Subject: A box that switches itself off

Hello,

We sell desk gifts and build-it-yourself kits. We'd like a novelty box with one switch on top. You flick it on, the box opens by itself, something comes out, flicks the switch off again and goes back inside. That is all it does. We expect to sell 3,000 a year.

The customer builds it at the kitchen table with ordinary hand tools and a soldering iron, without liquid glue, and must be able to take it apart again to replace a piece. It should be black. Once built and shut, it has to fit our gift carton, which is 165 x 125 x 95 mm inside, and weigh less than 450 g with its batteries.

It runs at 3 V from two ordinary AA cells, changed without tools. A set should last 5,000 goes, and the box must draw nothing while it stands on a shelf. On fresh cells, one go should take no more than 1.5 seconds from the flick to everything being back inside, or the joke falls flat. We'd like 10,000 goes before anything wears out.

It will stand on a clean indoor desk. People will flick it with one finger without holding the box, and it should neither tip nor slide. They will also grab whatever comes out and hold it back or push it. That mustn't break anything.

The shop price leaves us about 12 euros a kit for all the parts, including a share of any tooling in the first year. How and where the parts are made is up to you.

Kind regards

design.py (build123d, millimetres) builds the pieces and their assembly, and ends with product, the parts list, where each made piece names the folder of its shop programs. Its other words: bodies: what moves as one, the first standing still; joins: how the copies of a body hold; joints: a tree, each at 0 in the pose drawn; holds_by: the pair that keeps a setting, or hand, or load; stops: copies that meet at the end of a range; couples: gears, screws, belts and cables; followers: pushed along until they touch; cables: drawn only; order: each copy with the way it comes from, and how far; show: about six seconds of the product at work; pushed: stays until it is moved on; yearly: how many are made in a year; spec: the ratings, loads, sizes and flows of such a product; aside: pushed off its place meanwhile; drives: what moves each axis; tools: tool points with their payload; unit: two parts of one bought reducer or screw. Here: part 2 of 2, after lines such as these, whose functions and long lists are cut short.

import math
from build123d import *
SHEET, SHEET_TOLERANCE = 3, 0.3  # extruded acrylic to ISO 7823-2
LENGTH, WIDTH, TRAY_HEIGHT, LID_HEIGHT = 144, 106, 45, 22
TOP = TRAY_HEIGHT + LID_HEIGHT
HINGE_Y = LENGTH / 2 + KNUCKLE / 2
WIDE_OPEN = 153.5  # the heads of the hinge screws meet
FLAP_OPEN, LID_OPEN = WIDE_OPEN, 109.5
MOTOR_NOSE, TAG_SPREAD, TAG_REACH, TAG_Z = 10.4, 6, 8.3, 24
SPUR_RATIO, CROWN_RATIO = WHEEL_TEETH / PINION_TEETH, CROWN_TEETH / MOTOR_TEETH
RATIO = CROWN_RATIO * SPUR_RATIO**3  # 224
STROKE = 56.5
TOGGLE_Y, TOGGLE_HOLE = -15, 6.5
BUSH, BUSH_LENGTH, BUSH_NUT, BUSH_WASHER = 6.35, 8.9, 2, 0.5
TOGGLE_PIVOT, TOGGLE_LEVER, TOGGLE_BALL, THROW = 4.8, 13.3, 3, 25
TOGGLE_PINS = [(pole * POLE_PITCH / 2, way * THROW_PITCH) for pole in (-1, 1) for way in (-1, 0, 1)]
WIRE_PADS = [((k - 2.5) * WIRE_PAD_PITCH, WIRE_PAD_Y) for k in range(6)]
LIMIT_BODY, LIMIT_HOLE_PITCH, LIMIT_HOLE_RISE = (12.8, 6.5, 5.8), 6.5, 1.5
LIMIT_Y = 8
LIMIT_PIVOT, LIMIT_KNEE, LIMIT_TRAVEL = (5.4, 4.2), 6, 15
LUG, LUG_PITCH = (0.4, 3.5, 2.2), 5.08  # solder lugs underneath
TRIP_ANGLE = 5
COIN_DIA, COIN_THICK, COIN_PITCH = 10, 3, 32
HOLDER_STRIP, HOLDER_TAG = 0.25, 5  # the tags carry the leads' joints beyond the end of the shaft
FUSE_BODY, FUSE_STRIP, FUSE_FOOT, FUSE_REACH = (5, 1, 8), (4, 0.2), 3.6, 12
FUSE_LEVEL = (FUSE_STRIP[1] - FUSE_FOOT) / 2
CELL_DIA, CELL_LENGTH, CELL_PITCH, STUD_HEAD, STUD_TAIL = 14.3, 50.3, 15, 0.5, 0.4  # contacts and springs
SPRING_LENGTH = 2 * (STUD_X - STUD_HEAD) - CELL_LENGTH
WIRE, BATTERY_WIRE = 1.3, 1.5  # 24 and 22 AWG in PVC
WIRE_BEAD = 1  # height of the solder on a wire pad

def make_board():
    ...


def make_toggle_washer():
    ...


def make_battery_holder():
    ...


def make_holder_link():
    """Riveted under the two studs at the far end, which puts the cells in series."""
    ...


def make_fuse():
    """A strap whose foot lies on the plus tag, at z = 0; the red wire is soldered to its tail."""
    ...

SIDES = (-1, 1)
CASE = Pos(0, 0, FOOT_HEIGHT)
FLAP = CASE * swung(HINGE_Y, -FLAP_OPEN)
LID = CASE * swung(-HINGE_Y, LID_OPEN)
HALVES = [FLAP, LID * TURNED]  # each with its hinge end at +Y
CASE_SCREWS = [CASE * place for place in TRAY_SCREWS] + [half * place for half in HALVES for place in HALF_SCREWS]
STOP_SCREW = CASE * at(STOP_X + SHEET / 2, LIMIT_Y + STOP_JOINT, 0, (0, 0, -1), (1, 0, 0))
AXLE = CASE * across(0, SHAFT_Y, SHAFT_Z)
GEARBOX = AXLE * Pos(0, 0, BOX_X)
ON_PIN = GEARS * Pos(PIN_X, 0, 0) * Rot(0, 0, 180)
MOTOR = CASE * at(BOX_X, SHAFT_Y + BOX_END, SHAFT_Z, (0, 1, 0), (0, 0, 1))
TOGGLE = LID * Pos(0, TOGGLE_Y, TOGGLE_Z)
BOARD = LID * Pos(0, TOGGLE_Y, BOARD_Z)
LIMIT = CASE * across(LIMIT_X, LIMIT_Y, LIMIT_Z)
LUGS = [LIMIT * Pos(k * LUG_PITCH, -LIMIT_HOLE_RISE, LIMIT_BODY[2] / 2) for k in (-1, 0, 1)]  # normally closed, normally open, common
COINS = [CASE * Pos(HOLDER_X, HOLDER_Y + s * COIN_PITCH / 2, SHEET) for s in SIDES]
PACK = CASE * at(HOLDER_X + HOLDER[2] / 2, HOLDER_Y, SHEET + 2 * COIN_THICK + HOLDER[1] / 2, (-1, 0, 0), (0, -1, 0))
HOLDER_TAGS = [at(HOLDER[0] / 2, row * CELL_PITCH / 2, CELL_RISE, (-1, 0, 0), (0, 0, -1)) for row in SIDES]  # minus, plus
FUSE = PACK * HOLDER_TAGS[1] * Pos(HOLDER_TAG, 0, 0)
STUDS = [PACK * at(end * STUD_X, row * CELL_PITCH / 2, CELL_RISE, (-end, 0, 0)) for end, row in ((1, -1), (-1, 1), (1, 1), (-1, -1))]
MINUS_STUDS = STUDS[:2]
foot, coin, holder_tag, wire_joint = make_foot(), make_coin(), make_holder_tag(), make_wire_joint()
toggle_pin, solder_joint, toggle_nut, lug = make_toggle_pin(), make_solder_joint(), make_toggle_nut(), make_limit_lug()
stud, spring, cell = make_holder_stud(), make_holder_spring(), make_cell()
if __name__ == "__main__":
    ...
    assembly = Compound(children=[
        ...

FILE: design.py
        *[LID * Pos(0, TOGGLE_Y, z) * toggle_nut for z in (TOP - SHEET - BUSH_NUT, TOP + BUSH_WASHER)],  # Toggle nut
        LID * Pos(0, TOGGLE_Y, TOP) * make_toggle_washer(),  # Toggle washer-1
        BOARD * make_board(),  # Board-1
        *[BOARD * Pos(x, y, 0) * solder_joint for x, y in TOGGLE_PINS],  # Solder joint
        *[BOARD * Pos(x, y, 0) * wire_joint for x, y in WIRE_PADS],  # Wire joint
        PACK * make_battery_holder(),  # Battery holder-1
        *[place * stud for place in STUDS],  # Holder stud
        PACK * make_holder_link(),  # Holder link-1
        *[PACK * place * holder_tag for place in HOLDER_TAGS],  # Holder tag
        FUSE * make_fuse(),  # Fuse-1
        *[place * Pos(0, 0, STUD_HEAD) * spring for place in MINUS_STUDS],  # Holder spring
        *[place * Pos(0, 0, STUD_HEAD + SPRING_LENGTH) * cell for place in MINUS_STUDS],  # Cell
        *[place * coin for place in COINS],  # Loop coin
        *[place * Pos(0, 0, COIN_THICK) * coin for place in COINS],  # Hook coin
    ])


# ---- The product ----


def copies(name, *numbers):
    return [f"{name}-{n}" for n in numbers]


def point(frame, x=0, y=0, z=0):
    return list((frame * Pos(x, y, z)).position)


def way(frame, x, y, z):
    return list((frame * Pos(x, y, z)).position - frame.position)


def put(names, frame, direction, travel):
    return {"put": names, "from": way(frame, *direction), "travel": travel}


def over_lever(names, straight, slanted):
    """Along the toggle's bush, then along its leaning lever."""
    return {"put": names, "path": [way(LID, 0, 0, straight), way(LID, 0, -slanted * math.tan(math.radians(THROW / 2)), slanted)]}


def bolted(*numbers):
    """Each nut goes into its pocket through a face of its panel, then its screw comes from outside."""
    steps = []
    for n in numbers:
        steps.append(put(copies("Case nut", n), CASE_SCREWS[n - 1], (-1, 0, 0), 6))
        steps.append(put(copies("Case screw", n), CASE_SCREWS[n - 1], (0, 0, 1), 12))
    return steps


def half_steps(k, top):
    half, first = HALVES[k], 11 + 5 * k
    return [
        {"put": [top]},
        put(copies("End skirt", k + 1), half, (0, 0, -1), 10),
        put(copies("Side skirt", 2 * k + 1, 2 * k + 2), half, (0, 0, -1), 25),
        *bolted(*range(first, first + 5)),
    ]


LOADED_SPEED = 120  # degrees a second, with the flap on the finger


def run(start, end, lift=None):
    flap = {} if lift is None else {"flap": lift - FLAP_OPEN}
    return {"move": {"finger": end, **flap}, "seconds": round(abs(end - start) / LOADED_SPEED, 2), "steady": True}


def wire(colour, pad, on_lid, on_tray, end, end_way, diameter=WIRE):
    """From its pad on the board, through a loop that folds with the lid, to its terminal."""
    start = ["lid", point(BOARD, *WIRE_PADS[pad], -WIRE_BEAD), way(LID, 0, -1, -1)]
    loop = [["lid", point(LID, *p)] for p in on_lid] + [["tray", point(CASE, *p)] for p in on_tray]
    return {"d": diameter, "finish": f"{colour} plastic", "through": [start, *loop, ["tray", end, end_way]]}


LUG_EDGE, LUG_BACK = [(0, LUG[2] / 2 - LUG[1], side * LUG[2] / 2) for side in SIDES]  # where a wire meets its lug
UPPER_TAG, LOWER_TAG = [point(MOTOR, side * (TAG_SPREAD + WIRE / 2), TAG_REACH, TAG_Z) for side in (1, -1)]
MINUS_TAG, FUSE_TAIL = point(PACK * HOLDER_TAGS[0], HOLDER_TAG), point(FUSE, 0, FUSE_LEVEL, -FUSE_REACH)
GEARMOTOR = "right-angle gearbox motor 224:1, 3 V 0.4 A stalled (GM3 pattern)"
TOGGLE_SWITCH = "miniature toggle switch DPDT on-on, 28 V 5 A, 50,000 cycles"
LIMIT_SWITCH = "subminiature lever limit switch SPDT, 30 V 1 A, 0.8 N (D2F-L pattern)"
BATTERY_HOLDER = "battery holder 2 x AA, 3 V, ABS, with solder tags"
HINGE = "brass butt hinge 14 x 17, blackened"
HOOK_AND_LOOP = "hook-and-loop coins 10, foam-backed and self-adhesive, 6 thick when mated"
MOTOR_RPM, MOTOR_STALL, EFFICIENCY = 5400, 0.0017, 0.7  # free speed and stall torque in N m at 3 V; the gear train
STALL_TORQUE = round(MOTOR_STALL * RATIO * EFFICIENCY, 2)
CLUTCH_TORQUE = 0.4  # the gearmotor's clutch slips only when a hand forces the finger
ACRYLIC = ["Floor", "Long wall", "End wall", "Motor plate", "Flap top", "Lid top", "Side skirt", "End skirt", "Finger", "Finger stop"]


def part_of(unit, material, finish, grams, **more):
    return {"bought": unit, "material": material, "finish": finish, "grams": grams, **more}


def thread(male, diameter, pitch, start, end):
    return [{"male": male, "d": diameter, "pitch": pitch, "from": [0, 0, start], "to": [0, 0, end]}]


SHAFT_PARTS = ["Output shaft-1", "Shaft core-1", "Spare end-1"]
ROTOR = ["Motor rotor-1", *copies("Motor winding", 1, 2, 3), "Commutator-1", "Motor pinion-1"]
MOTOR_PARTS = [
    "Gearbox case-1", "Gearbox cover-1", *copies("Gearbox screw", 1, 2), *SHAFT_PARTS, "Gear pin-1", "Crown gear-1", "Second gear-1", "Third gear-1",
    "Motor can-1", *copies("Motor magnet", 1, 2), *copies("Motor brush", 1, 2), "Motor end cap-1", "Motor strap-1", *ROTOR,
]
TOGGLE_PARTS = ["Toggle switch-1", "Toggle bush-1", *copies("Toggle pin", *range(1, 7))]
SOLDER_JOINTS, WIRE_JOINTS = copies("Solder joint", *range(1, 7)), copies("Wire joint", *range(1, 7))
FEET = copies("Foot", 1, 2, 3, 4)
HOLDER_PARTS = ["Battery holder-1", *copies("Holder stud", 1, 2, 3, 4), "Holder link-1", *copies("Holder tag", 1, 2), *copies("Holder spring", 1, 2)]


def half_copies(k, top):
    return [
        top, f"End skirt-{k + 1}", *copies("Side skirt", 2 * k + 1, 2 * k + 2), *copies("Lid leaf", 2 * k + 1, 2 * k + 2),
        *copies("Case screw", *range(11 + 5 * k, 16 + 5 * k)), *copies("Case nut", *range(11 + 5 * k, 16 + 5 * k)),
        *copies("Hinge screw", *range(9 + 4 * k, 13 + 4 * k)),
    ]


FLAP_COPIES = half_copies(0, "Flap top-1")
LID_COPIES = [*half_copies(1, "Lid top-1"), *TOGGLE_PARTS, *copies("Toggle nut", 1, 2), "Toggle washer-1", "Board-1", *SOLDER_JOINTS, *WIRE_JOINTS]

product = {
    "name": "Self-switching-off novelty box",
    "yearly": 3000,
    "pieces": {
        **{name: {"folder": name.lower().replace(" ", "_"), "material": "acrylic", "finish": "black plastic"} for name in ACRYLIC},
        "Hub": {"folder": "hub", "material": "ABS", "finish": "black plastic"},
        "Board": {"folder": "board", "material": "FR4", "finish": "black plastic"},
        "Case screw": {"bought": "ISO7045 M3x10", "finish": "blackened steel"},
        "Case nut": {"bought": "ISO4032 M3", "finish": "blackened steel"},
        "Foot": {"bought": "FOOT 10x3"},
        "Tray leaf": part_of(HINGE, "brass C260", "blackened steel", 0.8),
        "Lid leaf": part_of(HINGE, "brass C260", "blackened steel", 0.6),
        "Hinge screw": part_of("thread-forming screw 2 x 4, blunt end, pan head", "cold-heading steel C10C", "blackened steel", 0.2, threads=thread(True, 2, -0.9, 0, -4)),
        "Finger screw": {"bought": "TAPPING 2.2x13", "finish": "blackened steel"},
        "Hub screw": {"bought": "TAPPING 2.2x9.5", "finish": "blackened steel"},
        "Hub washer": {"bought": "ISO7089 M2.5", "finish": "blackened steel"},
        "Motor screw": part_of("thread-forming screw 3 x 10, low pan head", "cold-heading steel C10C", "blackened steel", 0.8, threads=thread(True, 3, -1.3, 0, -10)),
        "Gearbox case": part_of(GEARMOTOR, "ABS", "white plastic", 7),
        "Gearbox cover": part_of(GEARMOTOR, "ABS", "white plastic", 1.1),
        "Gearbox screw": part_of(GEARMOTOR, "cold-heading steel C10C", "zinc steel", 0.4),
        "Output shaft": part_of(GEARMOTOR, "acetal (POM)", "white plastic", 1.4),
        "Shaft core": part_of(GEARMOTOR, "steel C45", "steel", 0.5),
        "Spare end": part_of(GEARMOTOR, "acetal (POM)", "white plastic", 1),
        "Gear pin": part_of(GEARMOTOR, "steel C45", "steel", 0.4),
        "Crown gear": part_of(GEARMOTOR, "acetal (POM)", "white plastic", 0.3),
        "Second gear": part_of(GEARMOTOR, "acetal (POM)", "white plastic", 0.6),
        "Third gear": part_of(GEARMOTOR, "acetal (POM)", "white plastic", 0.7),
        "Motor can": part_of(GEARMOTOR, "steel DC01", "zinc steel", 5.8),
        "Motor magnet": part_of(GEARMOTOR, "ferrite", "dark grey plastic", 2.1),
        "Motor rotor": part_of(GEARMOTOR, "electrical steel M400-50A", "steel", 4.6),
        "Motor winding": part_of(GEARMOTOR, "copper", "copper", 0.8),
        "Commutator": part_of(GEARMOTOR, "copper", "copper", 0.3),
        "Motor pinion": part_of(GEARMOTOR, "acetal (POM)", "white plastic", 0.05),
        "Motor brush": part_of(GEARMOTOR, "phosphor bronze", "brass", 0.06),
        "Motor end cap": part_of(GEARMOTOR, "PA6", "#efecd2 plastic", 0.8),
        "Motor strap": part_of(GEARMOTOR, "PVC", "clear", 0.5),
        "Limit switch": part_of(LIMIT_SWITCH, "PBT-GF30", "black plastic", 0.5),
        "Limit lever": part_of(LIMIT_SWITCH, "stainless steel 304", "steel", 0.15),
        "Limit lug": part_of(LIMIT_SWITCH, "brass C260", "silver", 0.03),
        "Limit screw": {"bought": "ISO7045 M2x12", "finish": "blackened steel"},
        "Limit washer": {"bought": "ISO7089 M2", "finish": "blackened steel"},
        "Limit nut": {"bought": "ISO4032 M2", "finish": "blackened steel"},
        "Stop screw": {"bought": "ISO7045 M3x10", "finish": "blackened steel"},
        "Stop nut": {"bought": "ISO4032 M3", "finish": "blackened steel"},
        "Toggle switch": part_of(TOGGLE_SWITCH, "bakelite", "#c8102a plastic", 2),
        "Toggle bush": part_of(TOGGLE_SWITCH, "stainless steel 304", "steel", 2.2, threads=thread(True, BUSH, 0.635, 0, BUSH_LENGTH)),
        "Toggle lever": part_of(TOGGLE_SWITCH, "brass C360", "chrome", 0.9),
        "Toggle pin": part_of(TOGGLE_SWITCH, "brass C260", "silver", 0.05),
        "Solder joint": part_of("solder Sn99Cu1", "tin", "silver", 0.04),
        "Wire joint": part_of("solder Sn99Cu1", "tin", "silver", 0.02),
        "Toggle nut": part_of("panel nut 1/4-40, 8 across flats", "brass C360", "nickel", 0.4, threads=thread(False, BUSH, 0.635, 0, BUSH_NUT)),
        "Toggle washer": part_of("lock washer 1/4 x 10", "spring steel", "nickel", 0.2),
        "Battery holder": part_of(BATTERY_HOLDER, "ABS", "#2a2a2e plastic", 7),
        "Holder stud": part_of(BATTERY_HOLDER, "brass C260", "brass", 0.1),
        "Holder link": part_of(BATTERY_HOLDER, "brass C260", "nickel", 0.1),
        "Holder tag": part_of(BATTERY_HOLDER, "brass C260", "nickel", 0.06),
        "Holder spring": part_of(BATTERY_HOLDER, "spring steel", "brass", 0.2, flexible=True),
        "Fuse": part_of("resettable strap fuse, holds 0.7 A", "copper", "nickel", 0.3),
        "Cell": {"bought": "CELL AA", "finish": "silver", "grams": 23},
        "Loop coin": part_of(HOOK_AND_LOOP, "PA6", "black plastic", 0.1),
        "Hook coin": part_of(HOOK_AND_LOOP, "PA6", "black plastic", 0.1),
    },
    "bodies": {
        "tray": ["Floor-1"],
        "flap": FLAP_COPIES,
        "lid": LID_COPIES,
        "finger": [*SHAFT_PARTS, "Hub-1", "Hub washer-1", "Hub screw-1", *copies("Finger", 1, 2), *copies("Finger screw", 1, 2, 3)],
        "third gear": ["Third gear-1"],
        "second gear": ["Second gear-1"],
        "crown gear": ["Crown gear-1"],
        "rotor": ROTOR,
        "toggle": ["Toggle lever-1"],
        "limit lever": ["Limit lever-1"],
    },
    "joins": [
        *[["Board-1", pin, "solder"] for pin in copies("Toggle pin", *range(1, 7))],
        *[[bead, "Board-1", "solder"] for bead in SOLDER_JOINTS + WIRE_JOINTS],
        ["Fuse-1", "Holder tag-2", "solder"],
        *[[cell_copy, "Battery holder-1", "snap"] for cell_copy in copies("Cell", 1, 2)],
        *[[pad, "Floor-1", "glue"] for pad in FEET + copies("Loop coin", 1, 2)],  # all self-adhesive
        *[[pad, "Battery holder-1", "glue"] for pad in copies("Hook coin", 1, 2)],
    ],
    "joints": [
        # The stroke ends where the toggle snaps over and reverses the motor, 3 degrees short of the lid's edge.
        {"name": "finger", "type": "hinge", "on": "tray", "moves": "finger", "at": point(GEARBOX), "axis": [1, 0, 0], "range": [0, STROKE]},
        {"name": "third gear", "type": "hinge", "on": "tray", "moves": "third gear", "at": point(ON_PIN), "axis": [1, 0, 0]},
        {"name": "second gear", "type": "hinge", "on": "tray", "moves": "second gear", "at": point(GEARBOX), "axis": [1, 0, 0]},
        {"name": "crown gear", "type": "hinge", "on": "tray", "moves": "crown gear", "at": point(ON_PIN), "axis": [1, 0, 0]},
        {"name": "rotor", "type": "hinge", "on": "tray", "moves": "rotor", "at": point(MOTOR), "axis": [0, 1, 0]},
        {"name": "flap", "type": "hinge", "on": "tray", "moves": "flap", "at": point(CASE, 0, HINGE_Y, TRAY_HEIGHT), "axis": [-1, 0, 0],
         "range": [-FLAP_OPEN, WIDE_OPEN - FLAP_OPEN], "holds_by": "hand"},
        {"name": "lid", "type": "hinge", "on": "tray", "moves": "lid", "at": point(CASE, 0, -HINGE_Y, TRAY_HEIGHT), "axis": [1, 0, 0],
         "range": [-LID_OPEN, WIDE_OPEN - LID_OPEN], "holds_by": "posed"},
        {"name": "toggle", "type": "hinge", "on": "lid", "moves": "toggle", "at": point(TOGGLE, z=TOGGLE_PIVOT), "axis": [-1, 0, 0],
         "range": [0, THROW], "holds_by": ["Toggle lever-1", "Toggle bush-1"]},  # held either way by the over-centre spring inside it
        {"name": "limit lever", "type": "hinge", "on": "tray", "moves": "limit lever", "at": point(LIMIT, *LIMIT_PIVOT, LIMIT_BODY[2] / 2), "axis": [-1, 0, 0],
         "range": [0, LIMIT_TRAVEL]},
    ],
    "stops": [
        {"joint": "finger", "at": 0, "between": ["Finger-1", "Finger stop-1"]},
        {"joint": "flap", "at": -FLAP_OPEN, "between": ["Side skirt-1", "Long wall-1"]},
        {"joint": "flap", "at": WIDE_OPEN - FLAP_OPEN, "between": ["Hinge screw-9", "Hinge screw-1"]},
        {"joint": "lid", "at": -LID_OPEN, "between": ["Side skirt-4", "Long wall-1"]},
        {"joint": "lid", "at": WIDE_OPEN - LID_OPEN, "between": ["Hinge screw-13", "Hinge screw-5"]},
    ],
    "couples": [
        {"follows": "third gear", "drive": "finger", "ratio": -SPUR_RATIO, "between": ["Third gear-1", "Output shaft-1"], "unit": True},
        {"follows": "second gear", "drive": "third gear", "ratio": -SPUR_RATIO, "between": ["Second gear-1", "Third gear-1"], "unit": True},
        {"follows": "crown gear", "drive": "second gear", "ratio": -SPUR_RATIO, "between": ["Crown gear-1", "Second gear-1"], "unit": True},
        {"follows": "rotor", "drive": "crown gear", "ratio": -CROWN_RATIO, "between": ["Motor pinion-1", "Crown gear-1"], "unit": True},
    ],
    "followers": [
        {"joint": "limit lever", "between": ["Limit lever-1", "Finger-2"], "toward": 1},
        {"joint": "flap", "between": ["Flap top-1", "Finger-1"], "pushed": True},  # it sinks back on the finger by its own weight
        {"joint": "toggle", "between": ["Toggle lever-1", "Finger-1"], "pushed": True},  # past centre it snaps ahead of the finger
    ],
    # There is no holding brake: the limit switch brakes the motor by shorting it, and gear friction holds the parked finger.
    "drives": [{"joint": "finger", "by": ["Motor can-1", "Motor rotor-1"], "rated": 0.09, "peak": STALL_TORQUE, "speed": round(6 * MOTOR_RPM / RATIO), "brake": False}],
    # The payload is the flap. For a tenth of a second the tip also pushes the toggle with 3.2 N, which takes 0.14 N m more
    "tools": [{"on": "Finger-1", "at": point(AXLE, 43, 27.5, 0), "payload_kg": 0.05}],
    # Rail: 3 V from two AA cells, 45 mA running and 0.4 A stalled, over red (+) and black (-) to the board.
    # Fuse: a resettable one, holding 0.7 A, joins the holder's plus tag to the red wire
    # Motor: from the toggle's middle pins, over violet and grey. The toggle is its driver, and reverses it.
    # Limit switch: common and normally closed lugs, over blue and green, in series with the return stroke; parked, it cuts the supply.
    # Brake: a short black wire joins the normally open lug to the motor's lower tag; with the toggle off, the pressed switch shorts the motor
    # The six wires from the board are stranded and hang free, without a clamp; they are still slack with the lid wide open.
    "cables": [
        wire("red", 0, [(-14, -48, 43)], [(-12, -55, 52), (-6, -44, 58), (5, -42, 62), (29, -40, 59), (42, -37, 44), (46, -31, 36)], FUSE_TAIL, [0, 1, 0], BATTERY_WIRE),
        wire("black", 1, [(2, -50, 40)], [(-4, -57, 49), (-3, -44, 55), (9, -43, 58), (35, -43, 54), (44, -39, 39), (47, -28, 22)], MINUS_TAG, [0, 1, 0], BATTERY_WIRE),
        wire("#10a080", 2, [(9, -45, 42), (34, -44, 50)], [(38, -61, 59), (22, -47, 59), (-17, -43, 39), (-28, -23, 41), (-8, -6, 13), (-7, -1, 7)], point(LUGS[0], *LUG_EDGE), [1, 1, 0]),
        wire("#1868d0", 3, [(8, -43, 41), (33, -41, 49)], [(39, -59, 59), (20, -46, 55), (-11, -45, 39), (-24, -32, 30), (-11, -8, 9), (-7, 2, 5)], point(LUGS[2], *LUG_EDGE), [1, 1, 0]),
        wire("#8a5cd0", 4, [(5, -49, 35)], [(-3, -61, 45), (-6, -43, 48), (-8, -31, 46), (-15, 1, 45), (-13, 15, 45), (-6, 33, 43), (9, 35, 37), (23, 40, 36)], UPPER_TAG, [0, -1, 0]),
        wire("#d8d8d0", 5, [(7, -46, 38)], [(3, -63, 45), (-3, -44, 48), (-7, -32, 44), (-10, -8, 36), (-11, 13, 38), (-6, 31, 37), (11, 36, 29), (24, 39, 25)], LOWER_TAG, [0, -1, 0]),
        {"d": WIRE, "finish": "black plastic", "through": [
            ["tray", point(LUGS[1], *LUG_BACK), [2, 0, -1]],
            *[["tray", point(CASE, *p)] for p in [(2, LIMIT_Y, 5.3), (9, 9, 4.5), (20, 17, 4.5), (27, 28, 9), (29, 32, 17)]],
            ["tray", LOWER_TAG, [0, 0, 1]],
        ]},
    ],
    # The wires have no steps: they are soldered to motor, limit switch and holder before these go in, and to the board last
    "order": [
        {"group": "works", "steps": [
            {"put": ["Motor plate-1"]},
            put(MOTOR_PARTS, CASE, (-1, 0, 0), 20),
            put(copies("Motor screw", 1, 2), CASE, (1, 0, 0), 15),
            put(["Hub-1"], CASE, (-1, 0, 0), 10),
            put(["Hub washer-1"], CASE, (-1, 0, 0), 5),
            put(["Hub screw-1"], CASE, (-1, 0, 0), 12),
            put(["Finger-1"], CASE, (-1, 0, 0), 15),
            put(["Finger-2"], CASE, (-1, 0, 0), 15),
            put(copies("Finger screw", 1, 2, 3), CASE, (-1, 0, 0), 15),
        ]},
        {"group": "stop", "steps": [
            {"put": ["Finger stop-1"]},
            put(["Limit switch-1", "Limit lever-1", *copies("Limit lug", 1, 2, 3)], CASE, (-1, 0, 0), 15),
            put(copies("Limit screw", 1, 2), CASE, (-1, 0, 0), 14),
            put(copies("Limit washer", 1, 2), CASE, (1, 0, 0), 6),
            put(copies("Limit nut", 1, 2), CASE, (1, 0, 0), 6),
        ]},
        {"group": "flap", "steps": [
            *half_steps(0, "Flap top-1"),
            put([*copies("Tray leaf", 1, 2), *copies("Lid leaf", 1, 2)], FLAP, (0, 1, 0), 10),
            # The free leaves don't slide aside, but swing on their pins out of the driver's way
            {**put(copies("Hinge screw", 9, 10, 11, 12), FLAP, (0, 1, 0), 10), "aside": {name: way(FLAP, 0, 0, -12) for name in copies("Tray leaf", 1, 2)}},
        ]},
        {"group": "switch", "steps": [
            {"put": [*TOGGLE_PARTS, "Toggle lever-1"]},
            put(["Board-1"], LID, (0, 0, -1), 6),
            put(SOLDER_JOINTS, LID, (0, 0, -1), 3),
            over_lever(["Toggle nut-1"], 8.5, 14),
        ]},
        {"group": "lid", "steps": [
            *half_steps(1, "Lid top-1"),
            over_lever(["@switch"], -6.3, -30),
            over_lever(["Toggle washer-1"], 3.3, 14),
            over_lever(["Toggle nut-2"], 2.8, 14),
        ]},
        {"group": "pack", "steps": [
            {"put": HOLDER_PARTS},
            put(["Fuse-1"], CASE, (0, -1, 0), 10),
            put(copies("Cell", 1, 2), PACK, (0, 0, 1), 16),
            put([*copies("Hook coin", 1, 2), *copies("Loop coin", 1, 2)], CASE, (0, 0, -1), 5),
        ]},
        {"put": ["Floor-1"]},
        put(FEET, CASE, (0, 0, -1), 5),
        put(["@stop"], CASE, (0, 0, 1), 10),
        put(["Stop nut-1"], STOP_SCREW, (-1, 0, 0), 6),
        put(["Stop screw-1"], STOP_SCREW, (0, 0, 1), 12),
        put(["@works"], CASE, (0, 0, 1), 10),
        put(["End wall-1"], CASE, (0, -1, 0), 10),
        put(["End wall-2"], CASE, (0, 1, 0), 10),
        *bolted(1, 2, 3, 4),  # the limit switch is set now, through the open side
        put(["Long wall-1"], CASE, (-1, 0, 0), 10),
        put(["Long wall-2"], CASE, (1, 0, 0), 10),
        *bolted(*range(5, 11)),
        put(["@flap"], CASE, (0, 1, 0), 10),
        # The flap isn't lifted aside, but swung shut on its hinges while these go in
        {**put(copies("Hinge screw", 1, 2, 3, 4), CASE, (0, 1, 0), 10), "aside": {name: [0, 0, 25] for name in FLAP_COPIES}},
        put([*copies("Tray leaf", 3, 4), *copies("Lid leaf", 3, 4)], CASE, (0, -1, 0), 10),
        put(copies("Hinge screw", 5, 6, 7, 8), CASE, (0, -1, 0), 10),
        put(["@lid"], LID, (0, 1, 0), 10),
        put(copies("Hinge screw", 13, 14, 15, 16), LID, (0, -1, 0), 10),
        put(["@pack"], CASE, (0, 0, 1), 50),
        put(WIRE_JOINTS, LID, (0, 0, -1), 3),
    ],
    "show": [
        {"move": {"lid": -LID_OPEN, "flap": -FLAP_OPEN}, "seconds": 1.4},
        *3 * [
            {"move": {"toggle": THROW}, "seconds": 0.5},  # a hand switches it on
            run(0, 42),  # the finger lifts the flap
            run(42, STROKE, lift=9),  # and pushes the toggle over
            {"move": {"toggle": 0}, "seconds": 0.1},  # which snaps home
            run(STROKE, 28),
            run(28, 22, lift=10.8),
            run(22, 15, lift=7.8),  # the flap sinks on the returning finger
            run(15, TRIP_ANGLE, lift=1),
            run(TRIP_ANGLE, 0, lift=0),  # the limit switch cuts the supply and brakes the motor
        ],
    ],
    "spec": {
        "grams": 375,
        "volts": 3,
        "loads": [{"joint": "finger", "newton_metres": CLUTCH_TORQUE}],
    },
}
